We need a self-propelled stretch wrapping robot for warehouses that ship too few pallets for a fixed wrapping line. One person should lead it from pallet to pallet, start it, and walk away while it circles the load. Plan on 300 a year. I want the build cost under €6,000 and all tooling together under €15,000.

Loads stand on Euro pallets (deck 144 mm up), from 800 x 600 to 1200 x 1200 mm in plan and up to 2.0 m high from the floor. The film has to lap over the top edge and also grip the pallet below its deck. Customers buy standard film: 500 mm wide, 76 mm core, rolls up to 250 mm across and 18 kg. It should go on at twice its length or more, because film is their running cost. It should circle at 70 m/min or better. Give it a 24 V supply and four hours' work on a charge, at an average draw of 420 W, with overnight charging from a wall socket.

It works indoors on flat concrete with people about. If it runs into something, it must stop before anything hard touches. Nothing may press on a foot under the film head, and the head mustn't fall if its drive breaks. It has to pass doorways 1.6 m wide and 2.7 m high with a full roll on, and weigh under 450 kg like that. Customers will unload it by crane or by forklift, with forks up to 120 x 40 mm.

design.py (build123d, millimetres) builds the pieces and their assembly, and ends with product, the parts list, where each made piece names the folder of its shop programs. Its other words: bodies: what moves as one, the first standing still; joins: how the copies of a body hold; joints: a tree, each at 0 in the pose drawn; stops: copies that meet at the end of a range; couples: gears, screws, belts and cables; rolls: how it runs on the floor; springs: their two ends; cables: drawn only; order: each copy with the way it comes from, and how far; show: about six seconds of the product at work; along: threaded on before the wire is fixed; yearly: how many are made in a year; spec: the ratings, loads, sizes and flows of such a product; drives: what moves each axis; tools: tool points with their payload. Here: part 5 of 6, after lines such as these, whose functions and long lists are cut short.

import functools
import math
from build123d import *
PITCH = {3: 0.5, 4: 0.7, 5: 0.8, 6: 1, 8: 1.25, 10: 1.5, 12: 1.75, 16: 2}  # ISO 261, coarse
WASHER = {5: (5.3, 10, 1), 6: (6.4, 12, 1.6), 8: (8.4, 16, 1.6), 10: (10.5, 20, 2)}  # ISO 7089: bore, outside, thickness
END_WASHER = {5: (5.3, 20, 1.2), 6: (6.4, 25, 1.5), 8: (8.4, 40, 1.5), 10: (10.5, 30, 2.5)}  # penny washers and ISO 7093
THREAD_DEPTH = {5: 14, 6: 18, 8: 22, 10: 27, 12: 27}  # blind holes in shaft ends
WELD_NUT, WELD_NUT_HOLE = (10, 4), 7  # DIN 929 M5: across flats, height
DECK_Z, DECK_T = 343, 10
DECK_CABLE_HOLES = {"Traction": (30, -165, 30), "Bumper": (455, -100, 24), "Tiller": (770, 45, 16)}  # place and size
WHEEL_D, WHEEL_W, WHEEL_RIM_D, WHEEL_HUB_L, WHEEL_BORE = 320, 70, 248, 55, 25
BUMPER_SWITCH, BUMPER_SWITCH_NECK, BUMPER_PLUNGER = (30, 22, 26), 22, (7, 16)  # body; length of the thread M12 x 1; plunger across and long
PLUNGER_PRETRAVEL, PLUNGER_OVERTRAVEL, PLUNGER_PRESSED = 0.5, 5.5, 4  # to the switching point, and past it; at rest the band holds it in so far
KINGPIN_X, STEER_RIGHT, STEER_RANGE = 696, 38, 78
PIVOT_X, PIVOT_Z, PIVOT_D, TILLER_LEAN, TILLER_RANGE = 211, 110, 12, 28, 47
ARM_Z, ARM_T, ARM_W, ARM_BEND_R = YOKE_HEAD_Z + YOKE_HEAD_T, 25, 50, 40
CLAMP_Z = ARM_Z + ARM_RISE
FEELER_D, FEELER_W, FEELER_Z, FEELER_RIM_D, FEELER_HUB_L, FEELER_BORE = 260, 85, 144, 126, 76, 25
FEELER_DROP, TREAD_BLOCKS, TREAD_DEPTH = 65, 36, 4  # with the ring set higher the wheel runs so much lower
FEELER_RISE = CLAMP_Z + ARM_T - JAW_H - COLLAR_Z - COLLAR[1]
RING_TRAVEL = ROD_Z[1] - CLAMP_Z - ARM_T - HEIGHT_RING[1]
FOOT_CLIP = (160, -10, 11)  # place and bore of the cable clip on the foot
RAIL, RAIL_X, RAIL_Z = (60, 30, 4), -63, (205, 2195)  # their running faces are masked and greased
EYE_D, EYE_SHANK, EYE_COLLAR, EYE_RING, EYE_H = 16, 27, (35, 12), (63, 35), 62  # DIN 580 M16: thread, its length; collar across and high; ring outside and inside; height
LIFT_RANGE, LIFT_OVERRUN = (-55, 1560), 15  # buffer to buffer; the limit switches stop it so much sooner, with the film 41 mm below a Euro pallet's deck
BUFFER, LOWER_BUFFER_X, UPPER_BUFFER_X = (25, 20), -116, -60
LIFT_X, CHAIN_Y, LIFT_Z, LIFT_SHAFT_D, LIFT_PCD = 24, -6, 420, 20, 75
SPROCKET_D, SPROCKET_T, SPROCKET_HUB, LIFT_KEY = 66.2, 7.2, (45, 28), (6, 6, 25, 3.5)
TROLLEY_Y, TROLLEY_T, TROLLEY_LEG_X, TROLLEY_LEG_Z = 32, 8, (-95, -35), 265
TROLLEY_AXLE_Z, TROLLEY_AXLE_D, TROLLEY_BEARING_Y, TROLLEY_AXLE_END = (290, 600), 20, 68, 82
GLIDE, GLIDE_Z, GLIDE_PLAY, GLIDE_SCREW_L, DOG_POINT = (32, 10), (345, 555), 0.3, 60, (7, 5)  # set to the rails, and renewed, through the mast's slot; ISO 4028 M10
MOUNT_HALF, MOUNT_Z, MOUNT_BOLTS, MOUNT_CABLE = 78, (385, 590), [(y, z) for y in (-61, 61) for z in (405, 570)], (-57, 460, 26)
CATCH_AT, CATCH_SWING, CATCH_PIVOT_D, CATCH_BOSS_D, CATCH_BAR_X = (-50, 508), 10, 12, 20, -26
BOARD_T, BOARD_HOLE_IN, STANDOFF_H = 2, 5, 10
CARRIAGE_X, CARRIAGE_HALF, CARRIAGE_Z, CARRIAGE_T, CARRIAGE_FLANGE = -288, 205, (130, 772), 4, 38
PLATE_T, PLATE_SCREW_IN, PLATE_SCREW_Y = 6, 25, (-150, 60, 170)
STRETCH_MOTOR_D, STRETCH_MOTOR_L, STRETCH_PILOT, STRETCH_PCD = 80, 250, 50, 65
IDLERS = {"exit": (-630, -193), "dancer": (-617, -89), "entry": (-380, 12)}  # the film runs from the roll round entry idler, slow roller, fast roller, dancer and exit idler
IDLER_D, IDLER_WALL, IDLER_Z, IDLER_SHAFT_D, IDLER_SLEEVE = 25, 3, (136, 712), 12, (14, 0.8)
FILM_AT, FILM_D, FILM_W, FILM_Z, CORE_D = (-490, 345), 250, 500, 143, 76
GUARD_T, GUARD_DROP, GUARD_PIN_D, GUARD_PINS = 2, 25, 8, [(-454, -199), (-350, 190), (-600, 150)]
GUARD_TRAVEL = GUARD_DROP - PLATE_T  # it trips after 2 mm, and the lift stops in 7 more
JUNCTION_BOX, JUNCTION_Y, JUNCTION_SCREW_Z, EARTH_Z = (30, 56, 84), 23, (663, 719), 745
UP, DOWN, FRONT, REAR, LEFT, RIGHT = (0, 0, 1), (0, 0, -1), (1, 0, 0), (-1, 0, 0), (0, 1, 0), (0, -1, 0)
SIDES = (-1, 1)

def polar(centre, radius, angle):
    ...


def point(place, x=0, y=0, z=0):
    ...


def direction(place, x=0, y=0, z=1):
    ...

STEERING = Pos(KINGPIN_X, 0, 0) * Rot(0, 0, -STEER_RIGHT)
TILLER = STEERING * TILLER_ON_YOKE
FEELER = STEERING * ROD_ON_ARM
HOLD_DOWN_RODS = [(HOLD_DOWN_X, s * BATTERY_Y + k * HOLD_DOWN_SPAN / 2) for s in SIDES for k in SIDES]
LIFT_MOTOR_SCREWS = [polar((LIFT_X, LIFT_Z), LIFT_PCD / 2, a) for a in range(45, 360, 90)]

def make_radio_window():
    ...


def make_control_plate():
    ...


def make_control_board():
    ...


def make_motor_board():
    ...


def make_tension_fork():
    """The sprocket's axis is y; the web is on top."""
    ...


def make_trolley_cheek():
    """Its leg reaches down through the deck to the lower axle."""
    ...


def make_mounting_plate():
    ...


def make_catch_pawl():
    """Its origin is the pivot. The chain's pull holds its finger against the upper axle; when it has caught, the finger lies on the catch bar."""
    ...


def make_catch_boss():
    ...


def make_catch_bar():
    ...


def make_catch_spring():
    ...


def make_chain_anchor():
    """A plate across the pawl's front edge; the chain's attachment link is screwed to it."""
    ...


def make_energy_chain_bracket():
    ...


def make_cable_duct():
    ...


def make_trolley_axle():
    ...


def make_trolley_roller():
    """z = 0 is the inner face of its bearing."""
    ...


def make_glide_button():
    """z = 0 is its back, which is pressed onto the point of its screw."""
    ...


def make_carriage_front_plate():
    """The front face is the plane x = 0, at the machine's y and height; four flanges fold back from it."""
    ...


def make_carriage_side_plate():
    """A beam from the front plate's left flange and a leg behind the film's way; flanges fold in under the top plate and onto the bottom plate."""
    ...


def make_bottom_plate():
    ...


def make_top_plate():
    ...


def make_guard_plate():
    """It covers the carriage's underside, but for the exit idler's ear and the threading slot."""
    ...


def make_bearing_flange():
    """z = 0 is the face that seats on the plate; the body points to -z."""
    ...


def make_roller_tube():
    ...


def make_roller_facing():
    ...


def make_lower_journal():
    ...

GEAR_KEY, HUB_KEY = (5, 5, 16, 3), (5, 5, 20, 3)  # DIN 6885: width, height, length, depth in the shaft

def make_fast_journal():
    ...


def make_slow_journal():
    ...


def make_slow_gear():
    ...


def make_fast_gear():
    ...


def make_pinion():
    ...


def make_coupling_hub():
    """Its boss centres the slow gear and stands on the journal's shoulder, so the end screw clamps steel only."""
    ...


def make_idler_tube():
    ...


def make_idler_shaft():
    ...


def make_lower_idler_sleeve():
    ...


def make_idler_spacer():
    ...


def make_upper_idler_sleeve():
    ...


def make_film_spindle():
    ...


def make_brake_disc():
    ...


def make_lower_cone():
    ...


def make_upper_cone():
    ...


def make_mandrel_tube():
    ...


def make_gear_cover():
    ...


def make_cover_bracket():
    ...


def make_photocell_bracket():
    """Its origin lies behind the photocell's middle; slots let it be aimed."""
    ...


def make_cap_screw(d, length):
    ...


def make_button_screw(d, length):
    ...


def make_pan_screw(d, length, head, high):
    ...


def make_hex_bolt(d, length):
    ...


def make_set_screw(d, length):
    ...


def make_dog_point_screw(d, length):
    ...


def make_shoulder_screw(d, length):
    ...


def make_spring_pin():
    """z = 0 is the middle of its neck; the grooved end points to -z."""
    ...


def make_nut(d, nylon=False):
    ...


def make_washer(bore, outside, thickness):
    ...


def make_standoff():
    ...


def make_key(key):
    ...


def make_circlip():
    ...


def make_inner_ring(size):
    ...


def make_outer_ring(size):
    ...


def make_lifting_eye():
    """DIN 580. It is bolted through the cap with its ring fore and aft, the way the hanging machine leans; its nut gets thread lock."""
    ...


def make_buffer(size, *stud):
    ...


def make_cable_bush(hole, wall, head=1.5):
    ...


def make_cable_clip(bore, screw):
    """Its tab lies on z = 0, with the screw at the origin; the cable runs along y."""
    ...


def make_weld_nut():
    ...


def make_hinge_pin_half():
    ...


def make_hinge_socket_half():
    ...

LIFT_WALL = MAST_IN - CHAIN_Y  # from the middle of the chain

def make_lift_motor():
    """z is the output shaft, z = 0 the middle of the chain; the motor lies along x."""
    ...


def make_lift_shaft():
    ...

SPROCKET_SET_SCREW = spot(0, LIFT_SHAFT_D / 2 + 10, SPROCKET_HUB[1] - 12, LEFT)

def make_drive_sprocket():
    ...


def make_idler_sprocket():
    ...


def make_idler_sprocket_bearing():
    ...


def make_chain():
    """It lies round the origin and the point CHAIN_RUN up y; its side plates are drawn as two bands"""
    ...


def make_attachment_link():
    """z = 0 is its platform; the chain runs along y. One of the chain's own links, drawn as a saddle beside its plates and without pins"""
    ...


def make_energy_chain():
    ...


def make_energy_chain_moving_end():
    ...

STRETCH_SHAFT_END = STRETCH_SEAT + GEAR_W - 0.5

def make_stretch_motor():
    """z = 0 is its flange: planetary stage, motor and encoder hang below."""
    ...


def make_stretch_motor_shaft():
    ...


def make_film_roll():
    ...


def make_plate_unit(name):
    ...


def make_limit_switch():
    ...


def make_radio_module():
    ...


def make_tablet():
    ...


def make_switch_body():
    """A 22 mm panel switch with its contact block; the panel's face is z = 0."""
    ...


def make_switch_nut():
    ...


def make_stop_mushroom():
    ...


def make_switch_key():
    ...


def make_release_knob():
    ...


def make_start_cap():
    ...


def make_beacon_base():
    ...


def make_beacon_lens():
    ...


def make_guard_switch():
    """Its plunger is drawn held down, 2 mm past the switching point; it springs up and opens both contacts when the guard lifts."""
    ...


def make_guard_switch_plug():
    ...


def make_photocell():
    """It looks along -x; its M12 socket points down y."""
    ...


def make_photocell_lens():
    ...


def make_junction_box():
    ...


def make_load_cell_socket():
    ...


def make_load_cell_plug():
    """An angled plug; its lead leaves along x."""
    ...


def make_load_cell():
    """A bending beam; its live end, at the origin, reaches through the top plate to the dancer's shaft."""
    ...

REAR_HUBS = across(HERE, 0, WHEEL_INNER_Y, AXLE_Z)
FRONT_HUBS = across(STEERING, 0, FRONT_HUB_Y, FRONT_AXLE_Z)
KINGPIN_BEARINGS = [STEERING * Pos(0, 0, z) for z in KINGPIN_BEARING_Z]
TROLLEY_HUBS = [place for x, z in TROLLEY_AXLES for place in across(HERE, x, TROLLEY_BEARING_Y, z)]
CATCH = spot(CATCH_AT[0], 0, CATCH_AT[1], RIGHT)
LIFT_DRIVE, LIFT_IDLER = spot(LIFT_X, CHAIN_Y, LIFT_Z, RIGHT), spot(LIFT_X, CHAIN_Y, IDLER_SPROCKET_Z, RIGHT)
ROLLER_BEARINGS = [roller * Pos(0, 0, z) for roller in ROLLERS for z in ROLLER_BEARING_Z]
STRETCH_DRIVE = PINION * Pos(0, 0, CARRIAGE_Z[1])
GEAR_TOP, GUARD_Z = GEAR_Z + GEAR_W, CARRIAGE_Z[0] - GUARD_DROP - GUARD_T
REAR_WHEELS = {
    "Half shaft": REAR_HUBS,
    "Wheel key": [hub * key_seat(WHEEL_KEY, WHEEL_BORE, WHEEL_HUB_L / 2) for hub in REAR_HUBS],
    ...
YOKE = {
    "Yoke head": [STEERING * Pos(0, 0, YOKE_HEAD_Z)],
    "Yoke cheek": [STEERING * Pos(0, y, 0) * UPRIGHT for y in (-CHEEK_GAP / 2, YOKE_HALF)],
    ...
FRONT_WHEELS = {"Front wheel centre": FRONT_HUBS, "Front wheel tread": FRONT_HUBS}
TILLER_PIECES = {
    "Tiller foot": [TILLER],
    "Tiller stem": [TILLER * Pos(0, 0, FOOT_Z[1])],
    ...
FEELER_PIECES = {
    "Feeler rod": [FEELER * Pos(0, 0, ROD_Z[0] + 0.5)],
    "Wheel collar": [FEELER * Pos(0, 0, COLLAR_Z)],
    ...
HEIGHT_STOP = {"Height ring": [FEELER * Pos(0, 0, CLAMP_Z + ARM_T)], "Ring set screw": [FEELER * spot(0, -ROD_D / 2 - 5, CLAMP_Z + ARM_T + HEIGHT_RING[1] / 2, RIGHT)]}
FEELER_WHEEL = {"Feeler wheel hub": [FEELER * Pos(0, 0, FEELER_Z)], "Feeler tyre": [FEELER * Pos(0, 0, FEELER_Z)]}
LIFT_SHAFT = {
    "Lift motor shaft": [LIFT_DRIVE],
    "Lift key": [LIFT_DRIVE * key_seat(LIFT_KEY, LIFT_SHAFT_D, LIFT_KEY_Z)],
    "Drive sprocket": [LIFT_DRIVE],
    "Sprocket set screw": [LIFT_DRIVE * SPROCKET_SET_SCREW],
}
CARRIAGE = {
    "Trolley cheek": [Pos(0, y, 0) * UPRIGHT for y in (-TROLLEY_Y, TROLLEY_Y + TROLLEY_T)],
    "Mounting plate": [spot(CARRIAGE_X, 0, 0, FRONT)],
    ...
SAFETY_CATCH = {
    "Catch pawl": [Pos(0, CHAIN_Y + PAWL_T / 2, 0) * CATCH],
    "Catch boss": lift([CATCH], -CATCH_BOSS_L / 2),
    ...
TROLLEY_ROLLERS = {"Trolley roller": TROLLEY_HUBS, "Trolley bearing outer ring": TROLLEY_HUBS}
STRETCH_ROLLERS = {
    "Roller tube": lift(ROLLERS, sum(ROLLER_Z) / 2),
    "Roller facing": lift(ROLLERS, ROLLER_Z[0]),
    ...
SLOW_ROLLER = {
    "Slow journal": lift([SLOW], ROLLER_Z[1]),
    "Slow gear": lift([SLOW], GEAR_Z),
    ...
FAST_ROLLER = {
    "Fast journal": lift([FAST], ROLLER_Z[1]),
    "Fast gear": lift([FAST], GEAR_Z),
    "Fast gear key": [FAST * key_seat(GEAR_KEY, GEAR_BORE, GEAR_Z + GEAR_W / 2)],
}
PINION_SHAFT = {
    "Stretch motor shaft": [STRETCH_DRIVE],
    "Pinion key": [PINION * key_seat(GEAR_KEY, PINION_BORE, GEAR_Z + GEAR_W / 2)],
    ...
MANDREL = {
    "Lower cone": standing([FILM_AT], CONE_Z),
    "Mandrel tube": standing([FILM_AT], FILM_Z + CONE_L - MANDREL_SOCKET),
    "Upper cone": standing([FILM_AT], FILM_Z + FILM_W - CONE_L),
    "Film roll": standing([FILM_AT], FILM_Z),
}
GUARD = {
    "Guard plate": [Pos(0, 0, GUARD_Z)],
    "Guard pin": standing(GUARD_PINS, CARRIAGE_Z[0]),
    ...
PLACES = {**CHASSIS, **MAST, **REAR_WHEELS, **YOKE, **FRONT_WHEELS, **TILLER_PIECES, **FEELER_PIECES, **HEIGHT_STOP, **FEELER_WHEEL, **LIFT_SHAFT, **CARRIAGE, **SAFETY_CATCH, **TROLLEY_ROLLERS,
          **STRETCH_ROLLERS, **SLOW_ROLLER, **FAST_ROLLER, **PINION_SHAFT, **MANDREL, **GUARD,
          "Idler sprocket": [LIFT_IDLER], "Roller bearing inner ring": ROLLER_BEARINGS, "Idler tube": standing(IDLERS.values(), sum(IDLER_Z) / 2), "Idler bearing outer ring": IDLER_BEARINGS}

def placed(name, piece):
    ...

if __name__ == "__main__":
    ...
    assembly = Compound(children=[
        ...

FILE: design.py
        *placed("Mast screw", make_cap_screw(10, 20)),  # Mast screw
        *placed("Mast cover screw", make_button_screw(5, 10)),  # Mast cover screw
        *placed("Chain guard screw", make_button_screw(5, 10)),  # Chain guard screw
        *placed("Weld nut", make_weld_nut()),  # Weld nut
        *placed("Foot cable clip", make_cable_clip(FOOT_CLIP[2], 5)),  # Foot cable clip
        *placed("Foot clip screw", make_cap_screw(5, 8)),  # Foot clip screw
        *placed("Energy chain", make_energy_chain()),  # Energy chain
        *placed("Energy chain moving end", make_energy_chain_moving_end()),  # Energy chain moving end
        *placed("Energy chain screw", make_button_screw(4, 6)),  # Energy chain screw
        *placed("Moving end screw", make_button_screw(4, 6)),  # Moving end screw
        *placed("Lifting eye nut", make_nut(EYE_D)),  # Lifting eye nut
        *placed("Hinge pin half", make_hinge_pin_half()),  # Hinge pin half
        *placed("Hinge socket half", make_hinge_socket_half()),  # Hinge socket half
        *placed("Lifting eye", make_lifting_eye()),  # Lifting eye
        *placed("Beacon base", make_beacon_base()),  # Beacon base
        *placed("Beacon lens", make_beacon_lens()),  # Beacon lens
        *placed("Radio window", make_radio_window()),  # Radio window
        *placed("Radio module", make_radio_module()),  # Radio module
        *placed("Tablet", make_tablet()),  # Tablet
        *placed("Tablet pocket screw", make_button_screw(5, 10)),  # Tablet pocket screw
        *placed("Lift motor", make_lift_motor()),  # Lift motor
        *placed("Lift motor shaft", make_lift_shaft()),  # Lift motor shaft
        *placed("Lift motor screw", make_cap_screw(6, 20)),  # Lift motor screw
        *placed("Lift key", make_key(LIFT_KEY)),  # Lift key
        *placed("Drive sprocket", make_drive_sprocket()),  # Drive sprocket
        *placed("Sprocket set screw", make_set_screw(6, 10)),  # Sprocket set screw
        *placed("Lift chain", make_chain()),  # Lift chain
        *placed("Attachment link", make_attachment_link()),  # Attachment link
        *placed("Link screw", make_cap_screw(4, 10)),  # Link screw
        *placed("Idler sprocket", make_idler_sprocket()),  # Idler sprocket
        *placed("Idler sprocket bearing", make_idler_sprocket_bearing()),  # Idler sprocket bearing
        *placed("Idler sprocket bolt", make_hex_bolt(12, 65)),  # Idler sprocket bolt
        *placed("Idler sprocket nut", make_nut(12, nylon=True)),  # Idler sprocket nut
        *placed("Tension fork", make_tension_fork()),  # Tension fork
        *placed("Tension screw", make_hex_bolt(8, 65)),  # Tension screw
        *placed("Tension nut", make_nut(8)),  # Tension nut
        *placed("Lower buffer", make_buffer(BUFFER, 6, 8)),  # Lower buffer
        *placed("Upper buffer", make_buffer(BUFFER, 6, 8)),  # Upper buffer
        *placed("Limit switch", make_limit_switch()),  # Limit switch
        *placed("Limit switch screw", make_button_screw(4, 12)),  # Limit switch screw
        *placed("Trolley cheek", make_trolley_cheek()),  # Trolley cheek
        *placed("Mounting plate", make_mounting_plate()),  # Mounting plate
        *placed("Chain anchor", make_chain_anchor()),  # Chain anchor
        *placed("Catch pawl", make_catch_pawl()),  # Catch pawl
        *placed("Catch boss", make_catch_boss()),  # Catch boss
        *placed("Catch bar", make_catch_bar()),  # Catch bar
        *placed("Catch pivot screw", make_shoulder_screw(CATCH_PIVOT_D, 2 * (TROLLEY_Y + TROLLEY_T))),  # Catch pivot screw
        *placed("Catch pivot nut", make_nut(10, nylon=True)),  # Catch pivot nut
        *placed("Catch spring", make_catch_spring()),  # Catch spring
        *placed("Pawl spring pin", make_spring_pin()),  # Pawl spring pin
        *placed("Cheek spring pin", make_spring_pin()),  # Cheek spring pin
        *placed("Energy chain bracket", make_energy_chain_bracket()),  # Energy chain bracket
        *placed("Cable duct", make_cable_duct()),  # Cable duct
        *placed("Trolley axle", make_trolley_axle()),  # Trolley axle
        *placed("Trolley roller", make_trolley_roller()),  # Trolley roller
        *placed("Glide button", make_glide_button()),  # Glide button
        *placed("Glide screw", make_dog_point_screw(10, GLIDE_SCREW_L)),  # Glide screw
        *placed("Glide lock nut", make_nut(10)),  # Glide lock nut
        *placed("Trolley bearing inner ring", make_inner_ring(6202)),  # Trolley bearing inner ring
        *placed("Trolley bearing outer ring", make_outer_ring(6202)),  # Trolley bearing outer ring
        *placed("Trolley circlip", make_circlip()),  # Trolley circlip
        *placed("Mount bolt", make_hex_bolt(10, 30)),  # Mount bolt
        *placed("Mount washer", make_washer(*WASHER[10])),  # Mount washer
        *placed("Mount nut", make_nut(10, nylon=True)),  # Mount nut
        *placed("Control plate", make_control_plate()),  # Control plate
        *placed("Control plate screw", make_cap_screw(5, 8)),  # Control plate screw
        *placed("Board standoff", make_standoff()),  # Board standoff
        *placed("Control board", make_control_board()),  # Control board
        *placed("Motor board", make_motor_board()),  # Motor board
        *placed("Board screw", make_pan_screw(3, 6, 5.6, 2.4)),  # Board screw
        *placed("Safety relay", make_plate_unit("Safety relay")),  # Safety relay
        *placed("Fuse block", make_plate_unit("Fuse block")),  # Fuse block
        *placed("Plate unit screw", make_cap_screw(4, 12)),  # Plate unit screw
        *placed("Plate unit nut", make_nut(4, nylon=True)),  # Plate unit nut
        *placed("Emergency stop button", make_switch_body()),  # Emergency stop button
        *placed("Emergency stop mushroom", make_stop_mushroom()),  # Emergency stop mushroom
        *placed("Emergency stop button nut", make_switch_nut()),  # Emergency stop button nut
        *placed("Key switch", make_switch_body()),  # Key switch
        *placed("Switch key", make_switch_key()),  # Switch key
        *placed("Key switch nut", make_switch_nut()),  # Key switch nut
        *placed("Start button", make_switch_body()),  # Start button
        *placed("Start button cap", make_start_cap()),  # Start button cap
        *placed("Start button nut", make_switch_nut()),  # Start button nut
        *placed("Release switch", make_switch_body()),  # Release switch
        *placed("Release knob", make_release_knob()),  # Release knob
        *placed("Release switch nut", make_switch_nut()),  # Release switch nut
        *placed("Carriage front plate", make_carriage_front_plate()),  # Carriage front plate
        *placed("Bottom plate", make_bottom_plate()),  # Bottom plate
        *placed("Top plate", make_top_plate()),  # Top plate
        *placed("Bottom plate screw", make_cap_screw(6, 10)),  # Bottom plate screw
        *placed("Top plate screw", make_cap_screw(6, 10)),  # Top plate screw
        *placed("Carriage side plate", make_carriage_side_plate()),  # Carriage side plate
        *placed("Side plate foot screw", make_cap_screw(6, 10)),  # Side plate foot screw
        *placed("Side plate top screw", make_cap_screw(6, 10)),  # Side plate top screw
        *placed("Side plate front screw", make_button_screw(6, 10)),  # Side plate front screw
        *placed("Lower bearing flange", make_bearing_flange()),  # Lower bearing flange
        *placed("Upper bearing flange", make_bearing_flange()),  # Upper bearing flange
        *placed("Flange screw", make_cap_screw(5, 12)),  # Flange screw
        *placed("Roller bearing inner ring", make_inner_ring(6004)),  # Roller bearing inner ring
        *placed("Roller bearing outer ring", make_outer_ring(6004)),  # Roller bearing outer ring
        *placed("Roller tube", make_roller_tube()),  # Roller tube
        *placed("Roller facing", make_roller_facing()),  # Roller facing
        *placed("Lower journal", make_lower_journal()),  # Lower journal
        *placed("Slow journal", make_slow_journal()),  # Slow journal
        *placed("Fast journal", make_fast_journal()),  # Fast journal
        *placed("Slow gear", make_slow_gear()),  # Slow gear
        *placed("Fast gear", make_fast_gear()),  # Fast gear
        *placed("Pinion", make_pinion()),  # Pinion
        *placed("Coupling hub", make_coupling_hub()),  # Coupling hub
        *placed("Hub key", make_key(HUB_KEY)),  # Hub key
        *placed("Coupling screw", make_cap_screw(5, 20)),  # Coupling screw
        *placed("Fast gear key", make_key(GEAR_KEY)),  # Fast gear key
        *placed("Pinion key", make_key(GEAR_KEY)),  # Pinion key
        *placed("Gear washer", make_washer(*END_WASHER[6])),  # Gear washer
        *placed("Gear screw with thread lock", make_cap_screw(6, 16)),  # Gear screw with thread lock
        *placed("Pinion washer", make_washer(*END_WASHER[5])),  # Pinion washer
        *placed("Pinion screw with thread lock", make_cap_screw(5, 12)),  # Pinion screw with thread lock
        *placed("Stretch motor", make_stretch_motor()),  # Stretch motor
        *placed("Stretch motor shaft", make_stretch_motor_shaft()),  # Stretch motor shaft
        *placed("Stretch motor screw", make_cap_screw(6, 16)),  # Stretch motor screw
        *placed("Idler tube", make_idler_tube()),  # Idler tube
        *placed("Idler shaft", make_idler_shaft()),  # Idler shaft
        *placed("Lower idler sleeve", make_lower_idler_sleeve()),  # Lower idler sleeve
        *placed("Idler spacer", make_idler_spacer()),  # Idler spacer
        *placed("Upper idler sleeve", make_upper_idler_sleeve()),  # Upper idler sleeve
        *placed("Idler bearing inner ring", make_inner_ring(6801)),  # Idler bearing inner ring
        *placed("Idler bearing outer ring", make_outer_ring(6801)),  # Idler bearing outer ring
        *placed("Idler screw", make_hex_bolt(6, 20)),  # Idler screw
        *placed("Load cell", make_load_cell()),  # Load cell
        *placed("Load cell screw", make_cap_screw(6, 25)),  # Load cell screw
        *placed("Dancer screw", make_cap_screw(6, 40)),  # Dancer screw
        *placed("Film spindle", make_film_spindle()),  # Film spindle
        *placed("Spindle washer", make_washer(*END_WASHER[10])),  # Spindle washer
        *placed("Spindle bolt with thread lock", make_hex_bolt(10, 25)),  # Spindle bolt with thread lock
        *placed("Brake disc", make_brake_disc()),  # Brake disc
        *placed("Lower cone", make_lower_cone()),  # Lower cone
        *placed("Upper cone", make_upper_cone()),  # Upper cone
        *placed("Mandrel tube", make_mandrel_tube()),  # Mandrel tube
        *placed("Film roll", make_film_roll()),  # Film roll
        *placed("Guard plate", make_guard_plate()),  # Guard plate
        *placed("Guard pin", make_shoulder_screw(GUARD_PIN_D, GUARD_DROP)),  # Guard pin
        *placed("Guard nut", make_nut(6, nylon=True)),  # Guard nut
        *placed("Striker screw", make_hex_bolt(8, 60)),  # Striker screw
        *placed("Striker nut", make_nut(8)),  # Striker nut
        *placed("Striker washer", make_washer(*END_WASHER[8])),  # Striker washer
        *placed("Guard switch", make_guard_switch()),  # Guard switch
        *placed("Guard switch plug", make_guard_switch_plug()),  # Guard switch plug
        *placed("Guard switch screw", make_cap_screw(4, 20)),  # Guard switch screw
        *placed("Gear cover", make_gear_cover()),  # Gear cover
        *placed("Cover bracket", make_cover_bracket()),  # Cover bracket
        *placed("Cover bracket screw", make_cap_screw(5, 10)),  # Cover bracket screw
        *placed("Gear cover screw", make_button_screw(4, 8)),  # Gear cover screw
        *placed("Photocell bracket", make_photocell_bracket()),  # Photocell bracket
        *placed("Photocell washer", make_washer(*WASHER[6])),  # Photocell washer
        *placed("Photocell bolt", make_hex_bolt(6, 16)),  # Photocell bolt
        *placed("Photocell bolt nut", make_nut(6, nylon=True)),  # Photocell bolt nut
        *placed("Photocell", make_photocell()),  # Photocell
        *placed("Photocell lens", make_photocell_lens()),  # Photocell lens
        *placed("Photocell screw", make_cap_screw(4, 30)),  # Photocell screw
        *placed("Photocell nut", make_nut(4, nylon=True)),  # Photocell nut
        *placed("Junction box", make_junction_box()),  # Junction box
        *placed("Junction box screw", make_button_screw(5, 16)),  # Junction box screw
        *placed("Trailing cable bush", make_cable_bush(MOUNT_CABLE[2], TROLLEY_T, CARRIAGE_T + 1)),  # Trailing cable bush
        *placed("Load cell socket", make_load_cell_socket()),  # Load cell socket
        *placed("Load cell plug", make_load_cell_plug()),  # Load cell plug
        *placed("Earth washer", make_washer(*WASHER[8])),  # Earth washer
        *placed("Earth bolt", make_hex_bolt(8, 16)),  # Earth bolt
        *placed("Earth nut", make_nut(8)),  # Earth nut
    ])


# ================================================================ the product

STEEL, S355, C45, ALUMINIUM, ACETAL = "mild steel S235", "structural steel S355", "steel C45", "aluminium 6061-T6", "acetal (POM)"
GREY, ZINC, BLACK = "#e4e6e4 paint", "zinc steel", "black plastic"
TRANSAXLE = "differential transaxle 40 N m, DC gear motor 24 V 400 W 2150 rpm, 27:1, with spring brake 10 N m and its release lever, encoder and suppressor"
LIFT_GEAR_MOTOR = "worm gear motor 36 N m, 24 V 200 W 2100 rpm, 80:1, self-locking, with spring brake 2 N m, encoder and suppressor"
STRETCH_GEAR_MOTOR = "planetary gear motor 24 V 250 W, 7:1, 420 rpm, with encoder and suppressor"
REAR_WHEEL = "drive wheel 320 x 70, grey non-marking rubber tyre on a steel centre, bore 25, keyway 8, 350 kg"
FRONT_WHEEL = "load wheel 250 x 60, polyurethane tread on a cast iron disc, sealed ball bearings, bore 25, 1200 kg"
FEELER_TYRE = "puncture-proof wheel 260 x 85, block tread, plastic hub, ball-bearing, bore 25, 150 kg"
KINGPIN_BEARING = "ball bearing 6206-2RS, 30 x 62 x 16"
CHAIN_IDLER = "chain idler sprocket 08B-1, 15 teeth, on a sealed ball bearing, bore 12"
DOOR_HINGE = "lift-off barrel hinge for welding, 10 x 50, steel"
BEACON = "flashing LED beacon with beeper, yellow, 24 V 4 W, on a stalk M20 x 1.5"
RUBBER_BUFFER = "rubber buffer 25 x 20, one stud M6 x 8"
DRAG_CHAIN = "energy chain, 10 x 25 inside, bend radius 38, 1.1 m, with both end links"
NECK_PIN = "grooved pin with a neck for a spring, DIN 1469 6 x 25, steel"
STOP_BUTTON = "emergency stop switch for a 22 mm hole, latching mushroom, 2 NC, 24 V 6 A"
KEY_SWITCH = "key-operated on-off switch for a 22 mm hole, 1 NO, 24 V 6 A"
START_BUTTON = "start and reset push button for a 22 mm hole, 1 NO, 24 V 6 A"
RELEASE_SWITCH = "selector switch for a 22 mm hole, three positions, spring return, 3 NO each way, 24 V 6 A"
SMALL_KEY = "parallel key DIN6885 A 5 x 5 x 16, steel C45"
PLUNGER_SWITCH = f"snap-action plunger switch M12 x 1 with lock nut, 2 NO held shut at rest, operating force 3 N, pretravel {PLUNGER_PRETRAVEL} mm, overtravel {PLUNGER_OVERTRAVEL} mm, 24 V 3 A, IP67"
GUARD_CONTACT = "miniature plunger limit switch, 2 NO for two channels, overtravel 3 mm, 24 V 3 A, IP67, with M12 plug"
HEIGHT_SENSOR = "diffuse photoelectric sensor, 2 m range, PNP, 24 V, with M12 plug"
PANEL_CONNECTOR = "sensor connector, 4 poles, panel socket M12 x 1 with angled plug"


def made(material, finish, folder=None, **more):
    return {"folder": folder, "material": material, "finish": finish, **more}


def standard(name):
    return {"bought": name, "finish": "steel" if "BEARING" in name else ZINC}


def bought(name, material, finish, grams, threads=None, **more):
    return {"bought": name, "material": material, "finish": finish, "grams": grams, **({"threads": threads} if threads else {}), **more}


def tapped(d, z, length, x=0, y=0, pitch=None):
    return {"male": False, "d": d, "pitch": pitch or PITCH[d], "from": (x, y, z), "to": (x, y, z + length)}


def studded(d, z, length, pitch=None):
    return {**tapped(d, z, length, pitch=pitch), "male": True}


SPROCKET_THREAD = {**tapped(6, 0, 0), "from": point(SPROCKET_SET_SCREW, z=12), "to": point(SPROCKET_SET_SCREW, z=-10)}

PIECES = {
    # chassis
    "Deck": made(STEEL, GREY, threads=[tapped(8, 0, DECK_T, *at) for at in HOLD_DOWN_RODS]),
    "Rear fork pocket": made(STEEL, GREY),
    "Front fork pocket": made(STEEL, GREY),
    "Rear bulkhead": made(STEEL, GREY),
    "Front bulkhead": made(STEEL, GREY),
    "Deck rib": made(STEEL, GREY),
    "Axle hanger": made(STEEL, GREY),
    "Cross rib": made(STEEL, GREY),
    "Axle pad": made(STEEL, GREY),
    "Right skirt": made(STEEL, GREY),
    "Left skirt": made(STEEL, GREY),
    "Battery tray": made(STEEL, GREY),
    "Hood bracket": made(STEEL, GREY),
    "Spring anchor": made(STEEL, GREY),
    "Hood": made("ABS", "#1b3f95 plastic"),
    "Hood washer": bought("large or penny washer ISO7093 M6, 18 x 1.6, zinc steel", "steel", ZINC, 3),
    "Hood screw": standard("ISO7380 M6x12"),
    "Traction cable bush": bought("snap-in cable bush for a 30 mm hole, panel 10", "PA6", BLACK, 4),
    "Bumper cable bush": bought("snap-in cable bush for a 24 mm hole, panel 10", "PA6", BLACK, 3),
    "Tiller cable bush": bought("snap-in cable bush for a 16 mm hole, panel 10", "PA6", BLACK, 2),
    "Hood plug": bought("hole plug 30 mm, fluted head 46, panel 4", "PA6", BLACK, 12),
    "Mains inlet": bought("snap-in appliance inlet IEC 60320 C14, 250 V 10 A, round flange for a 44 mm hole, with 0.6 m of lead and a plug", "PA6", BLACK, 45),
    # traction
    "Transaxle": bought(TRANSAXLE, "aluminium", "dark grey paint", 16500),
    "Half shaft": bought(TRANSAXLE, "steel", "steel", 700, [tapped(10, WHEEL_HUB_L - 0.5, -THREAD_DEPTH[10])]),
    "Axle screw": standard("ISO4017 M10x25"),
    "Wheel key": bought("parallel key DIN6885 A 8 x 7 x 40, steel C45", "steel", "steel", 17),
    "Rear wheel centre": bought(REAR_WHEEL, "steel", "#2a2b2d paint", 3900),
    "Rear tyre": bought(REAR_WHEEL, "rubber", "#b4b6b8 rubber", 2600),
    "Rear wheel washer": bought("large or penny washer ISO7093 M10, 30 x 2.5, zinc steel", "steel", ZINC, 12),
    "Rear wheel bolt with thread lock": standard("ISO4017 M10x25"),
    # bumper
    "Bumper bracket": made(STEEL, "black paint"),
    "Bracket screw": standard("ISO7380 M6x12"),
    "Slot washer": standard("ISO7089 M6"),
    "Slot screw": standard("ISO4017 M6x16"),
    "Bumper band": made("PP", BLACK),
    "Band clamp plate": made(STEEL, "black paint"),
    "Band screw": standard("ISO7380 M5x16"),
    "Bumper switch": bought(PLUNGER_SWITCH, "PA6", BLACK, 50, [studded(12, BUMPER_SWITCH_NECK, -BUMPER_SWITCH_NECK, 1)]),
    "Bumper switch plunger": bought(PLUNGER_SWITCH, "steel", "steel", 5),
    "Bumper switch nut": bought(PLUNGER_SWITCH, "steel", ZINC, 4, [tapped(12, 0, 4, pitch=1)]),
    "Skirt cable clip": bought("rubber-lined cable clip DIN 3016, 5 x 12, for M6", "steel", ZINC, 4),
    "Skirt clip screw": standard("ISO7380 M6x16"),
    "Skirt clip nut": standard("ISO7040 M6"),
    # steering
    "Kingpin housing": made(STEEL, ZINC),
    "Housing screw": standard("ISO4762 M8x20"),
    "Kingpin bearing inner ring": bought(KINGPIN_BEARING, "steel", "steel", 70),
    "Kingpin bearing outer ring": bought(KINGPIN_BEARING, "steel", "steel", 130),
    "Yoke head": made(STEEL, ZINC),
    "Yoke cheek": made(STEEL, ZINC),
    "Kingpin": made(S355, ZINC),
    "Front axle": made(S355, ZINC),
    "Bearing spacer": made(STEEL, ZINC),
    "Lever spacer": made(STEEL, ZINC),
    "Steering lever": made(STEEL, ZINC),
    "Kingpin washer": bought("large or penny washer ISO7093 M10, 30 x 2.5, zinc steel", "steel", ZINC, 12),
    "Kingpin bolt with thread lock": standard("ISO4017 M10x25"),
    "Stop post": made(STEEL, ZINC),
    "Stop sleeve": made("rubber", "black rubber"),
    "Stop post screw": standard("ISO4017 M12x30"),
    "Steering buffer": bought("rubber buffer 50 x 50, one stud M10 x 28", "rubber", "black rubber", 150, [studded(10, 0, -28)]),
    "Steering buffer nut": standard("ISO7040 M10"),
    "Spring eye bolt": bought("eye bolt DIN444 M8 x 80, threaded to the eye, zinc steel", "steel", ZINC, 40, [studded(8, -10, -70)]),
    "Spring adjusting nut": standard("ISO4032 M8"),
    "Steering spring": made("spring steel", ZINC),
    "Front wheel centre": bought(FRONT_WHEEL, "cast iron", "#2a2b2d paint", 5107),
    "Front wheel tread": bought(FRONT_WHEEL, "polyurethane", "#a39f92 rubber", 697),
    "Front wheel bearings": bought(FRONT_WHEEL, "steel", "steel", 316),
    "Front wheel washer": bought("large or penny washer ISO7093 M10, 30 x 2.5, zinc steel", "steel", ZINC, 12),
    "Front wheel bolt with thread lock": standard("ISO4017 M10x25"),
    # tiller
    "Tiller foot": made(STEEL, GREY),
    "Tiller stem": made(STEEL, GREY),
    "Handle loop": made(STEEL, GREY),
    "Spring lug": made(STEEL, GREY),
    "Tiller bush": bought("flanged plain bush ISO 3547, 12 x 14 x 9, flange 20, bronze", "bronze", "brass", 4),
    "Stem cable bush": bought("snap-in cable bush for a 11 mm hole, panel 2", "PA6", BLACK, 0.5),
    "Tiller pin": made(S355, ZINC),
    "Tiller pin washer": standard("ISO7089 M10"),
    "Dome nut": standard("DIN1587 M10"),
    "Cross sleeve": made(STEEL, ZINC),
    "Cross bolt": standard("ISO4017 M8x80"),
    "Cross bolt nut": standard("ISO7040 M8"),
    "Tiller spring": made("spring steel", ZINC),
    "Button pod": made("PA12", BLACK),
    "Pod screw": standard("TAPPING 3.5x13"),
    "Drive button": bought("snap-in push button 12 mm, momentary, 1 NO, 24 V 2 A, IP67", "PA6", BLACK, 4),
    # feeler
    "Feeler arm": made(STEEL, GREY),
    "Arm screw": standard("ISO4762 M10x35"),
    "Clamp jaw": made(STEEL, ZINC),
    "Clamp screw": standard("ISO7380 M8x35"),
    "Feeler rod": made(S355, ZINC),
    "Wheel collar": made(STEEL, "blackened steel"),
    "Height ring": made(ALUMINIUM, "#2f74d0 anodised aluminium"),
    "Collar set screw": standard("ISO4026 M5x5"),
    "Ring set screw": standard("ISO4026 M5x5"),
    "Feeler wheel hub": bought(FEELER_TYRE, "PP", "#e0202c plastic", 380),
    "Feeler tyre": bought(FEELER_TYRE, "polyurethane", "#2b2b2d rubber", 1050),
    "Feeler wheel bearings": bought(FEELER_TYRE, "steel", "steel", 170),
    "Feeler rod washer": bought("large or penny washer ISO7093 M10, 30 x 2.5, zinc steel", "steel", ZINC, 12),
    "Feeler rod screw with thread lock": standard("ISO7380 M10x25"),
    # supply
    "Battery": bought("AGM battery 12 V 100 Ah, M8 terminals", "PP", "dark grey plastic", 31000),
    "Hold-down rod": standard("ROD M8x250"),
    "Hold-down bar": made(STEEL, ZINC),
    "Hold-down nut": standard("ISO7040 M8"),
    "Charger": bought("onboard battery charger 24 V 12 A, sealed and double-insulated, with drive lockout", "aluminium", "aluminium", 2300),
    "Traction controller": bought("DC motor speed controller 24 V 70 A, four-quadrant, with brake output", "aluminium", "black paint", 550),
    "Main contactor": bought("DC contactor 24 V 100 A with auxiliary contact", "PA6", BLACK, 430),
    "Main fuse": bought("strip fuse 80 A in a covered holder", "PA6", BLACK, 70),
    "Branch fuse box": bought("covered fuse box with two feeds and a return bar, fuses 40, 15 and 7.5 A", "PA6", BLACK, 130),
    "Battery connector": bought("battery connector 120 A, plug and socket on a foot", "PC", "red plastic", 110),
    "Power unit screw": standard("ISO4762 M5x12"),
    # mast
    "Mast foot": made(STEEL, GREY),
    "Right mast half": made(STEEL, GREY),
    "Left mast half": made(STEEL, GREY),
    "Guide rail": made(STEEL, GREY),
    "Plate bridge": made(STEEL, GREY),
    "Mast cap": made(STEEL, GREY),
    "Motor plate": made(STEEL, GREY),
    "Chain guard": made(STEEL, GREY),
    "Catch rack": made(S355, GREY),
    "Mast cover": made(STEEL, GREY),
    "Mast door": made(STEEL, GREY),
    "Tablet pocket": made(STEEL, GREY),
    "Mast screw": standard("ISO4762 M10x20"),
    "Mast cover screw": standard("ISO7380 M5x10"),
    "Chain guard screw": standard("ISO7380 M5x10"),
    "Weld nut": bought("hexagon weld nut DIN 929 M5, steel", "mild steel S235", GREY, 2, [tapped(5, -0.7, WELD_NUT[1] + 0.7)]),
    "Foot cable clip": bought("rubber-lined cable clip DIN 3016, 11 x 12, for M5", "steel", ZINC, 6),
    "Foot clip screw": standard("ISO4762 M5x8"),
    "Energy chain": bought(DRAG_CHAIN, "PA6", BLACK, 270),
    "Energy chain moving end": bought(DRAG_CHAIN, "PA6", BLACK, 30),
    "Energy chain screw": standard("ISO7380 M4x6"),
    "Moving end screw": standard("ISO7380 M4x6"),
    "Lifting eye nut": standard("ISO4032 M16"),
    "Hinge pin half": bought(DOOR_HINGE, "mild steel S235", GREY, 18.5),
    "Hinge socket half": bought(DOOR_HINGE, "mild steel S235", GREY, 11),
    "Lifting eye": bought("eye bolt DIN580 M16, 700 kg, steel C15E, zinc-plated", "steel", ZINC, 273, [studded(EYE_D, 0, -EYE_SHANK)]),
    "Beacon base": bought(BEACON, "PC", BLACK, 230, [studded(20, 0, -12, 1.5)]),
    "Beacon lens": bought(BEACON, "PC", "#c9b414 plastic", 70),
    "Radio window": made("ABS", BLACK),
    "Radio module": bought("Wi-Fi radio module 2.4 GHz, RS-485, 24 V 2 W, self-adhesive case", "ABS", BLACK, 60),
    "Tablet": bought("tablet computer 8 inch, Wi-Fi", "PC", BLACK, 480),
    "Tablet pocket screw": standard("ISO7380 M5x10"),
    # lift
    "Lift motor": bought(LIFT_GEAR_MOTOR, "aluminium", "dark grey paint", 5600, [tapped(6, -LIFT_WALL, 14, x - LIFT_X, z - LIFT_Z) for x, z in LIFT_MOTOR_SCREWS]),
    "Lift motor shaft": bought(LIFT_GEAR_MOTOR, "steel", "steel", 230),
    "Lift motor screw": standard("ISO4762 M6x20"),
    "Lift key": bought("parallel key DIN6885 A 6 x 6 x 25, steel C45", "steel", "steel", 7),
    "Drive sprocket": bought("sprocket 08B-1, 15 teeth, bore 20, keyway 6", "steel", "steel", 341, [SPROCKET_THREAD]),
    "Sprocket set screw": standard("ISO4026 M6x10"),
    "Lift chain": bought("roller chain 08B-1, simplex, 280 pitches", "steel", "steel", 2470),
    "Attachment link": bought("connecting link 08B-1 with K2 attachment on both sides", "steel", "steel", 19),
    "Link screw": standard("ISO4762 M4x10"),
    "Idler sprocket": bought(CHAIN_IDLER, "steel", "steel", 190),
    "Idler sprocket bearing": bought(CHAIN_IDLER, "steel", "steel", 65),
    "Idler sprocket bolt": standard("ISO4017 M12x65"),
    "Idler sprocket nut": standard("ISO7040 M12"),
    "Tension fork": made(STEEL, ZINC),
    "Tension screw": standard("ISO4017 M8x65"),
    "Tension nut": standard("ISO4032 M8"),
    "Lower buffer": bought(RUBBER_BUFFER, "rubber", "black rubber", 20, [studded(6, 0, -8)]),
    "Upper buffer": bought(RUBBER_BUFFER, "rubber", "black rubber", 20, [studded(6, 0, -8)]),
    "Limit switch": bought("inductive proximity sensor 30 x 30, 10 mm range, PNP NC, 24 V", "PBT", BLACK, 60, [tapped(4, 0, 10, 0, s * 9) for s in SIDES]),
    "Limit switch screw": standard("ISO7380 M4x12"),
    "Trolley cheek": made(STEEL, ZINC),
    "Mounting plate": made(STEEL, ZINC),
    "Chain anchor": made(STEEL, ZINC),
    "Catch pawl": made(S355, ZINC),
    "Catch boss": made(STEEL, ZINC),
    "Catch bar": made(STEEL, ZINC),
    "Catch pivot screw": bought("shoulder screw ISO 7379, 12 x 80, thread M10, steel 12.9", "steel", "blackened steel", 95, [studded(10, -80, -16)]),
    "Catch pivot nut": standard("ISO7040 M10"),
    "Catch spring": made("spring steel", ZINC),
    "Pawl spring pin": bought(NECK_PIN, "steel", "steel", 5),
    "Cheek spring pin": bought(NECK_PIN, "steel", "steel", 5),
    "Energy chain bracket": made(STEEL, ZINC),
    "Cable duct": made(STEEL, ZINC),
    "Trolley axle": made(S355, ZINC),
    "Trolley roller": made(ACETAL, "white plastic"),
    "Glide button": made(ACETAL, "white plastic"),
    "Glide screw": bought("dog point set screw ISO 4028 M10 x 60, zinc steel", "steel", ZINC, 29, [studded(10, 0, DOG_POINT[1] - GLIDE_SCREW_L)]),
    "Glide lock nut": standard("ISO4032 M10"),
    "Trolley bearing inner ring": standard("BEARING 6202"),
    "Trolley bearing outer ring": standard("BEARING 6202"),
    "Trolley circlip": bought("shaft circlip DIN 471 15 x 1, groove 14.3 x 1.1", "spring steel", "blackened steel", 0.7, flexible=True),
    "Mount bolt": standard("ISO4017 M10x30"),
    "Mount washer": standard("ISO7089 M10"),
    "Mount nut": standard("ISO7040 M10"),
    # controls
    "Control plate": made("galvanised steel DX51D", ZINC),
    "Control plate screw": standard("ISO4762 M5x8"),
    "Board standoff": bought("brass board pillar M3, 10 high, with a 6 mm stud", "brass", "brass", 2, [studded(3, 0, -6), tapped(3, STANDOFF_H, -7)]),
    "Control board": made("FR4", "green plastic"),
    "Motor board": made("FR4", "green plastic"),
    "Board screw": standard("ISO7045 M3x6"),
    "Safety relay": bought("safety relay 24 V, two channels, 3 NO 6 A, with signal output and reset input", "PA6", "yellow plastic", 210),
    "Fuse block": bought("blade fuse block, 4 ways with return bar, fuses 20, 20, 3 and 2 A", "PA6", BLACK, 120),
    "Plate unit screw": standard("ISO4762 M4x12"),
    "Plate unit nut": standard("ISO10511 M4"),
    "Emergency stop button": bought(STOP_BUTTON, "PA6", "yellow plastic", 42, [studded(22, -0.5, -15, 1.5)]),
    "Emergency stop mushroom": bought(STOP_BUTTON, "PA6", "red plastic", 14),
    "Emergency stop button nut": bought(STOP_BUTTON, "PA6", "grey plastic", 4, [tapped(22, 0, 6, pitch=1.5)]),
    "Key switch": bought(KEY_SWITCH, "PA6", BLACK, 32, [studded(22, -0.5, -15, 1.5)]),
    "Switch key": bought(KEY_SWITCH, "zinc", "chrome", 9),
    "Key switch nut": bought(KEY_SWITCH, "PA6", "grey plastic", 3, [tapped(22, 0, 6, pitch=1.5)]),
    "Start button": bought(START_BUTTON, "PA6", BLACK, 31, [studded(22, -0.5, -15, 1.5)]),
    "Start button cap": bought(START_BUTTON, "PC", "green plastic", 2.5),
    "Start button nut": bought(START_BUTTON, "PA6", "grey plastic", 3, [tapped(22, 0, 6, pitch=1.5)]),
    "Release switch": bought(RELEASE_SWITCH, "PA6", BLACK, 48, [studded(22, -0.5, -15, 1.5)]),
    "Release knob": bought(RELEASE_SWITCH, "PA6", "blue plastic", 5),
    "Release switch nut": bought(RELEASE_SWITCH, "PA6", "grey plastic", 3, [tapped(22, 0, 6, pitch=1.5)]),
    # film carriage
    "Carriage front plate": made(STEEL, ZINC),
    "Bottom plate": made(STEEL, ZINC),
    "Top plate": made(ALUMINIUM, "aluminium"),
    "Bottom plate screw": standard("ISO4762 M6x10"),
    "Top plate screw": standard("ISO4762 M6x10"),
    "Carriage side plate": made(STEEL, ZINC),
    "Side plate foot screw": standard("ISO4762 M6x10"),
    "Side plate top screw": standard("ISO4762 M6x10"),
    "Side plate front screw": standard("ISO7380 M6x10"),
    "Lower bearing flange": made(ALUMINIUM, "aluminium", "bearing_flange"),
    "Upper bearing flange": made(ALUMINIUM, "aluminium", "bearing_flange"),
    "Flange screw": standard("ISO4762 M5x12"),
    "Roller bearing inner ring": standard("BEARING 6004"),
    "Roller bearing outer ring": standard("BEARING 6004"),
    "Roller tube": made(ALUMINIUM, "aluminium"),
    "Roller facing": made("TPU", "#86aee6 rubber"),
    "Lower journal": made(C45, "blackened steel"),
    "Slow journal": made(C45, "blackened steel"),
    "Fast journal": made(C45, "blackened steel"),
    "Slow gear": made(ACETAL, "white plastic"),
    "Fast gear": made(C45, "blackened steel"),
    "Pinion": made(C45, "blackened steel"),
    "Coupling hub": made(C45, "blackened steel"),
    "Hub key": bought("parallel key DIN6885 A 5 x 5 x 20, steel C45", "steel", "steel", 4),
    "Coupling screw": standard("ISO4762 M5x20"),
    "Fast gear key": bought(SMALL_KEY, "steel", "steel", 3),
    "Pinion key": bought(SMALL_KEY, "steel", "steel", 3),
    "Gear washer": bought("large or penny washer M6, 25 x 1.5, zinc steel", "steel", ZINC, 5),
    "Gear screw with thread lock": standard("ISO4762 M6x16"),
    "Pinion washer": bought("large or penny washer M5, 20 x 1.2, zinc steel", "steel", ZINC, 3),
    "Pinion screw with thread lock": standard("ISO4762 M5x12"),

    "Stretch motor": bought(STRETCH_GEAR_MOTOR, "steel", "black paint", 4400, [tapped(6, 0, -14, *polar((0, 0), STRETCH_PCD / 2, a)) for a in range(45, 360, 90)]),
    "Stretch motor shaft": bought(STRETCH_GEAR_MOTOR, "steel", "steel", 100, [tapped(5, STRETCH_SHAFT_END, -THREAD_DEPTH[5])]),
    "Stretch motor screw": standard("ISO4762 M6x16"),
    "Idler tube": made(ALUMINIUM, "aluminium"),
    "Idler shaft": made(STEEL, ZINC),
    "Lower idler sleeve": made(STEEL, ZINC),
    "Idler spacer": made(STEEL, ZINC),
    "Upper idler sleeve": made(STEEL, "blackened steel"),
    "Idler bearing inner ring": standard("BEARING 6801"),
    "Idler bearing outer ring": standard("BEARING 6801"),
    "Idler screw": standard("ISO4017 M6x20"),
    "Load cell": bought("bending beam load cell 20 kg with 0-10 V amplifier, 24 V", "aluminium", "aluminium", 120),
    "Load cell screw": standard("ISO4762 M6x25"),
    "Dancer screw": standard("ISO4762 M6x40"),
    "Film spindle": made(S355, ZINC),
    "Spindle washer": bought("large or penny washer ISO7093 M10, 30 x 2.5, zinc steel", "steel", ZINC, 12),
    "Spindle bolt with thread lock": standard("ISO4017 M10x25"),
    "Brake disc": made("cork", "cork"),
    "Lower cone": made(ACETAL, BLACK),
    "Upper cone": made(ACETAL, BLACK),
    "Mandrel tube": made(ALUMINIUM, "aluminium"),
    "Film roll": bought("roll of LLDPE stretch film, 500 mm x 23 microns, on a 76 mm core", "LDPE", "#dfe6ea plastic", 18000, prop=True),
    "Guard plate": made(STEEL, ZINC),
    "Guard pin": bought("stripper bolt, shoulder 8 x 25, thread M6, zinc steel", "steel", ZINC, 17, [studded(6, -GUARD_DROP, -11)]),
    "Guard nut": standard("ISO7040 M6"),
    "Striker screw": standard("ISO4017 M8x60"),
    "Striker nut": standard("ISO4032 M8"),
    "Striker washer": bought("large or penny washer M8, 40 x 1.5, zinc steel", "steel", ZINC, 14),
    "Guard switch": bought(GUARD_CONTACT, "PBT", BLACK, 40),
    "Guard switch plug": bought(GUARD_CONTACT, "TPU", "#1fb573 plastic", 8),
    "Guard switch screw": standard("ISO4762 M4x20"),
    "Gear cover": made("ABS", "#242528 plastic"),
    "Cover bracket": made(STEEL, ZINC),
    "Cover bracket screw": standard("ISO4762 M5x10"),
    "Gear cover screw": standard("ISO7380 M4x8"),
    "Photocell bracket": made(STEEL, ZINC),
    "Photocell washer": standard("ISO7089 M6"),
    "Photocell bolt": standard("ISO4017 M6x16"),
    "Photocell bolt nut": standard("ISO7040 M6"),
    "Photocell": bought(HEIGHT_SENSOR, "ABS", BLACK, 70),
    "Photocell lens": bought(HEIGHT_SENSOR, "acrylic", "#6e1414 plastic", 2),
    "Photocell screw": standard("ISO4762 M4x30"),
    "Photocell nut": standard("ISO10511 M4"),
    "Junction box": bought("junction box with 12 terminals, 30 A, IP65", "PC", "grey plastic", 110, [tapped(5, 0, 14, z - sum(JUNCTION_SCREW_Z) / 2) for z in JUNCTION_SCREW_Z]),
    "Junction box screw": standard("ISO7380 M5x16"),
    "Trailing cable bush": bought("snap-in cable bush for a 26 mm hole, panel 8", "PA6", BLACK, 4),
    "Load cell socket": bought(PANEL_CONNECTOR, "brass", "dark grey plastic", 18, [studded(12, 0, -PLATE_T - 4, 1)]),
    "Load cell plug": bought(PANEL_CONNECTOR, "TPU", "#14683f plastic", 9),
    "Earth washer": standard("ISO7089 M8"),
    "Earth bolt": standard("ISO4017 M8x16"),
    "Earth nut": standard("ISO4032 M8"),
}
for name, piece in PIECES.items():
    if "folder" in piece:
        piece["folder"] = piece["folder"] or name.lower().replace(" ", "_").replace("-", "_")


def every(*names):
    return [f"{name}-{k + 1}" for name in names for k in range(len(PLACES[name]))]


def nth(k, *names):
    return [f"{name}-{k}" for name in names]


def joined(how, host, *names):
    return [[copy, host, how] for copy in every(*names)]


def paired(how, first, second):
    """Each copy of the first with its copy of the second; these are shared out evenly."""
    hosts, guests = every(second), every(first)
    return [[guest, hosts[k * len(hosts) // len(guests)], how] for k, guest in enumerate(guests)]


def hinge(name, on, place, axis=None, **more):
    return {"name": name, "type": "hinge", "on": on, "moves": name, "at": point(place), "axis": axis or direction(place), **more}


def slide(name, on, place, ends, **more):
    return {**hinge(name, on, place, **more), "type": "slide", "range": list(ends)}


def put(copies, way=None, travel=60, **more):
    return {"put": copies, **({"from": way, "travel": travel} if way else {}), **more}


def place_of(copy):
    name, k = copy.rsplit("-", 1)
    return PLACES[name][int(k) - 1]


def fit(copies, travel=60):
    """Steps that bring each copy in along its own axis, one step for each way."""
    ways = {}
    for copy in copies:
        ways.setdefault((copy.rsplit("-", 1)[0], direction(place_of(copy))), []).append(copy)
    return [put(group, way, travel) for (_, way), group in ways.items()]


def group(name, steps, way=None, travel=60, **more):
    return [{"group": name, "steps": steps}, put(["@" + name], way, travel, **more)]


def back(way):
    return tuple(-v for v in way)


HANDS = {1: "right", 2: "left"}
DECK_BUSHES = [f"{name} cable bush" for name in DECK_CABLE_HOLES]
WELD_NUTS = {hand.title(): [nut for nut in every("Weld nut") if (place_of(nut).position.Y < 0) == (hand == "right")] for hand in HANDS.values()}
STEER_AHEAD, STEER_LEFT = direction(STEERING, 1, 0, 0), direction(STEERING, 0, 1, 0)

BODIES = {
    "chassis": every("Deck"),
    **{f"{hand} rear wheel": nth(k, *REAR_WHEELS) for k, hand in HANDS.items()},
    "steering": every(*YOKE),
    **{f"{hand} front wheel": nth(k, *FRONT_WHEELS) for k, hand in HANDS.items()},
    "tiller": every(*TILLER_PIECES),
    "feeler height": every(*FEELER_PIECES),
    "height ring": every(*HEIGHT_STOP),
    "feeler wheel": every(*FEELER_WHEEL),
    "lift": every(*CARRIAGE),
    "catch": every(*SAFETY_CATCH),
    "lift shaft": every(*LIFT_SHAFT),
    "idler sprocket": every("Idler sprocket"),
    **{f"trolley roller {k}": nth(k, *TROLLEY_ROLLERS) for k in range(1, 5)},
    "stretch pinion": every(*PINION_SHAFT),
    "slow roller": nth(1, *STRETCH_ROLLERS) + every(*SLOW_ROLLER) + every("Roller bearing inner ring")[:2],
    "fast roller": nth(2, *STRETCH_ROLLERS) + every(*FAST_ROLLER) + every("Roller bearing inner ring")[2:],
    **{f"{name} idler": nth(k + 1, "Idler tube") + every("Idler bearing outer ring")[2 * k:2 * k + 2] for k, name in enumerate(IDLERS)},
    "film roll": every(*MANDREL),
    "guard": every(*GUARD),
}

JOINS = [
    *joined("weld", "Deck-1", "Rear fork pocket", "Front fork pocket", "Front bulkhead", "Deck rib", "Axle hanger", "Cross rib", "Right skirt", "Left skirt", "Battery tray", "Hood bracket", "Spring anchor"),
    *joined("weld", "Rear bulkhead-1", "Rear fork pocket", "Axle hanger", "Right skirt", "Left skirt"),
    *joined("weld", "Front bulkhead-1", "Right skirt", "Left skirt"),
    *joined("weld", "Rear fork pocket-1", "Deck rib", "Axle hanger", "Right skirt", "Left skirt"),
    *joined("weld", "Cross rib-1", "Deck rib", "Axle hanger"),
    *paired("weld", "Axle pad", "Axle hanger"),
    *joined("weld", "Right mast half-1", "Left mast half", "Mast foot", "Mast cap", "Plate bridge"),
    *[[f"{hand} mast half-1", nut, "weld"] for hand, nuts in WELD_NUTS.items() for nut in nuts], ["Motor plate-1", "Mast foot-1", "weld"],
    *joined("weld", "Left mast half-1", "Mast foot", "Mast cap", "Plate bridge", "Motor plate", "Hinge pin half"),
    ["Guide rail-1", "Right mast half-1", "weld"], ["Guide rail-2", "Left mast half-1", "weld"],
    *joined("weld", "Mast door-1", "Hinge socket half"),
    *joined("weld", "Yoke head-1", "Yoke cheek", "Kingpin"), *joined("weld", "Front axle-1", "Yoke cheek"),
    *joined("weld", "Tiller stem-1", "Tiller foot", "Handle loop", "Spring lug"),
    *[join for cheek in every("Trolley cheek") for join in joined("weld", cheek, "Mounting plate", "Catch bar", "Trolley axle")], *joined("weld", "Trolley cheek-1", "Energy chain bracket", "Cable duct"),
    *joined("weld", "Catch pawl-1", "Catch boss", "Chain anchor"), ["Catch rack-1", "Chain guard-1", "weld"],
    ["Pawl spring pin-1", "Catch pawl-1", "press"], ["Cheek spring pin-1", "Trolley cheek-1", "press"],
    *joined("press", "Tiller foot-1", "Tiller bush"), *joined("press", "Kingpin housing-1", "Kingpin bearing outer ring"),
    *paired("press", "Trolley bearing outer ring", "Trolley roller"), *paired("press", "Glide button", "Glide screw"), *paired("snap", "Trolley circlip", "Trolley axle"),
    *paired("press", "Idler bearing outer ring", "Idler tube"),
    *paired("press", "Lower journal", "Roller tube"), ["Slow journal-1", "Roller tube-1", "press"], ["Fast journal-1", "Roller tube-2", "press"],
    *[[f"Roller bearing inner ring-{k + 1}", journal, "press"] for k, journal in enumerate(("Lower journal-1", "Slow journal-1", "Lower journal-2", "Fast journal-1"))],
    *joined("press", "Mandrel tube-1", "Lower cone", "Upper cone"),
    *paired("glue", "Roller facing", "Roller tube"), *paired("glue", "Stop sleeve", "Stop post"),
    ["Brake disc-1", "Bottom plate-1", "glue"], ["Radio window-1", "Right mast half-1", "glue"], ["Radio module-1", "Radio window-1", "glue"],
    *joined("snap", "Button pod-1", "Drive button"), *joined("snap", "Hood-1", "Hood plug", "Mains inlet"),
    ["Trailing cable bush-1", "Mounting plate-1", "snap"], ["Stem cable bush-1", "Tiller stem-1", "snap"],
    *joined("snap", "Deck-1", *DECK_BUSHES),
    *paired("rests", "Battery", "Battery tray"),  # the hold-down bars press them onto their trays
    ["Tablet-1", "Tablet pocket-1", "rests"], ["Film roll-1", "Lower cone-1", "rests"],
]

# The film's web, from the roll over the rollers to the pallet, is left out; it turns the roll and the idlers
JOINTS = [
    *[hinge(f"{hand} rear wheel", "chassis", REAR_HUBS[k - 1], LEFT) for k, hand in HANDS.items()],
    hinge("steering", "chassis", KINGPIN_BEARINGS[0], range=[0, STEER_RANGE], holds_by="hand"),  # in wrapping the pallet moves it, by the feeler, against the spring
    *[hinge(f"{hand} front wheel", "steering", FRONT_HUBS[k - 1], STEER_LEFT) for k, hand in HANDS.items()],
    hinge("tiller", "steering", TILLER, STEER_LEFT, range=[0, TILLER_RANGE], after={"steering": STEER_RIGHT}, holds_by="hand"),
    slide("feeler height", "steering", FEELER * Pos(0, 0, CLAMP_Z), (-FEELER_DROP, FEELER_RISE), after={"height ring": FEELER_DROP}, holds_by=["Clamp jaw-1", "Feeler rod-1"]),
    slide("height ring", "feeler height", FEELER * Pos(0, 0, CLAMP_Z + ARM_T), (0, RING_TRAVEL), holds_by=["Ring set screw-1", "Feeler rod-1"]),
    hinge("feeler wheel", "feeler height", FEELER * Pos(0, 0, FEELER_Z)),
    slide("lift", "chassis", Pos(RAIL_X, 0, TROLLEY_AXLE_Z[0]), LIFT_RANGE),
    hinge("catch", "lift", CATCH, LEFT, range=[0, CATCH_SWING], holds_by="load"),  # the chain's pull holds it open against its spring
    hinge("lift shaft", "chassis", LIFT_DRIVE, LEFT),
    hinge("idler sprocket", "chassis", LIFT_IDLER, LEFT),
    *[hinge(f"trolley roller {k + 1}", "lift", hub, LEFT) for k, hub in enumerate(TROLLEY_HUBS)],
    hinge("stretch pinion", "lift", STRETCH_DRIVE),
    hinge("slow roller", "lift", ROLLER_BEARINGS[1]),
    hinge("fast roller", "lift", ROLLER_BEARINGS[3]),
    *[hinge(f"{name} idler", "lift", Pos(*at, IDLER_Z[0])) for name, at in IDLERS.items()],
    hinge("film roll", "lift", Pos(*FILM_AT, FILM_Z)),
    slide("guard", "lift", Pos(*GUARD_PINS[0], GUARD_Z), (0, GUARD_TRAVEL), holds_by="load"),  # it hangs loosely on its three pins, and tilts as well as lifts
]

STOPS = [{"joint": joint, "at": at, "between": between} for joint, at, *between in (
    ("steering", 0, "Feeler arm-1", "Steering buffer-1"), ("steering", STEER_RANGE, "Steering lever-1", "Stop sleeve-1"),
    ("tiller", 0, "Tiller foot-1", "Cross sleeve-1"), ("tiller", TILLER_RANGE, "Tiller foot-1", "Cross sleeve-2"),
    ("feeler height", -FEELER_DROP, "Height ring-1", "Feeler arm-1"), ("feeler height", FEELER_RISE, "Wheel collar-1", "Clamp jaw-1"),
    ("height ring", 0, "Height ring-1", "Feeler arm-1"), ("height ring", RING_TRAVEL, "Height ring-1", "Feeler rod washer-2"),
    ("lift", LIFT_RANGE[0], "Trolley cheek-1", "Lower buffer-1"), ("lift", LIFT_RANGE[1], "Trolley cheek-1", "Upper buffer-1"),
    ("catch", 0, "Catch pawl-1", "Trolley axle-2"), ("catch", CATCH_SWING, "Catch pawl-1", "Catch bar-1"),
    ("guard", 0, "Guard pin-1", "Bottom plate-1"), ("guard", GUARD_TRAVEL, "Guard plate-1", "Bottom plate-1"))]
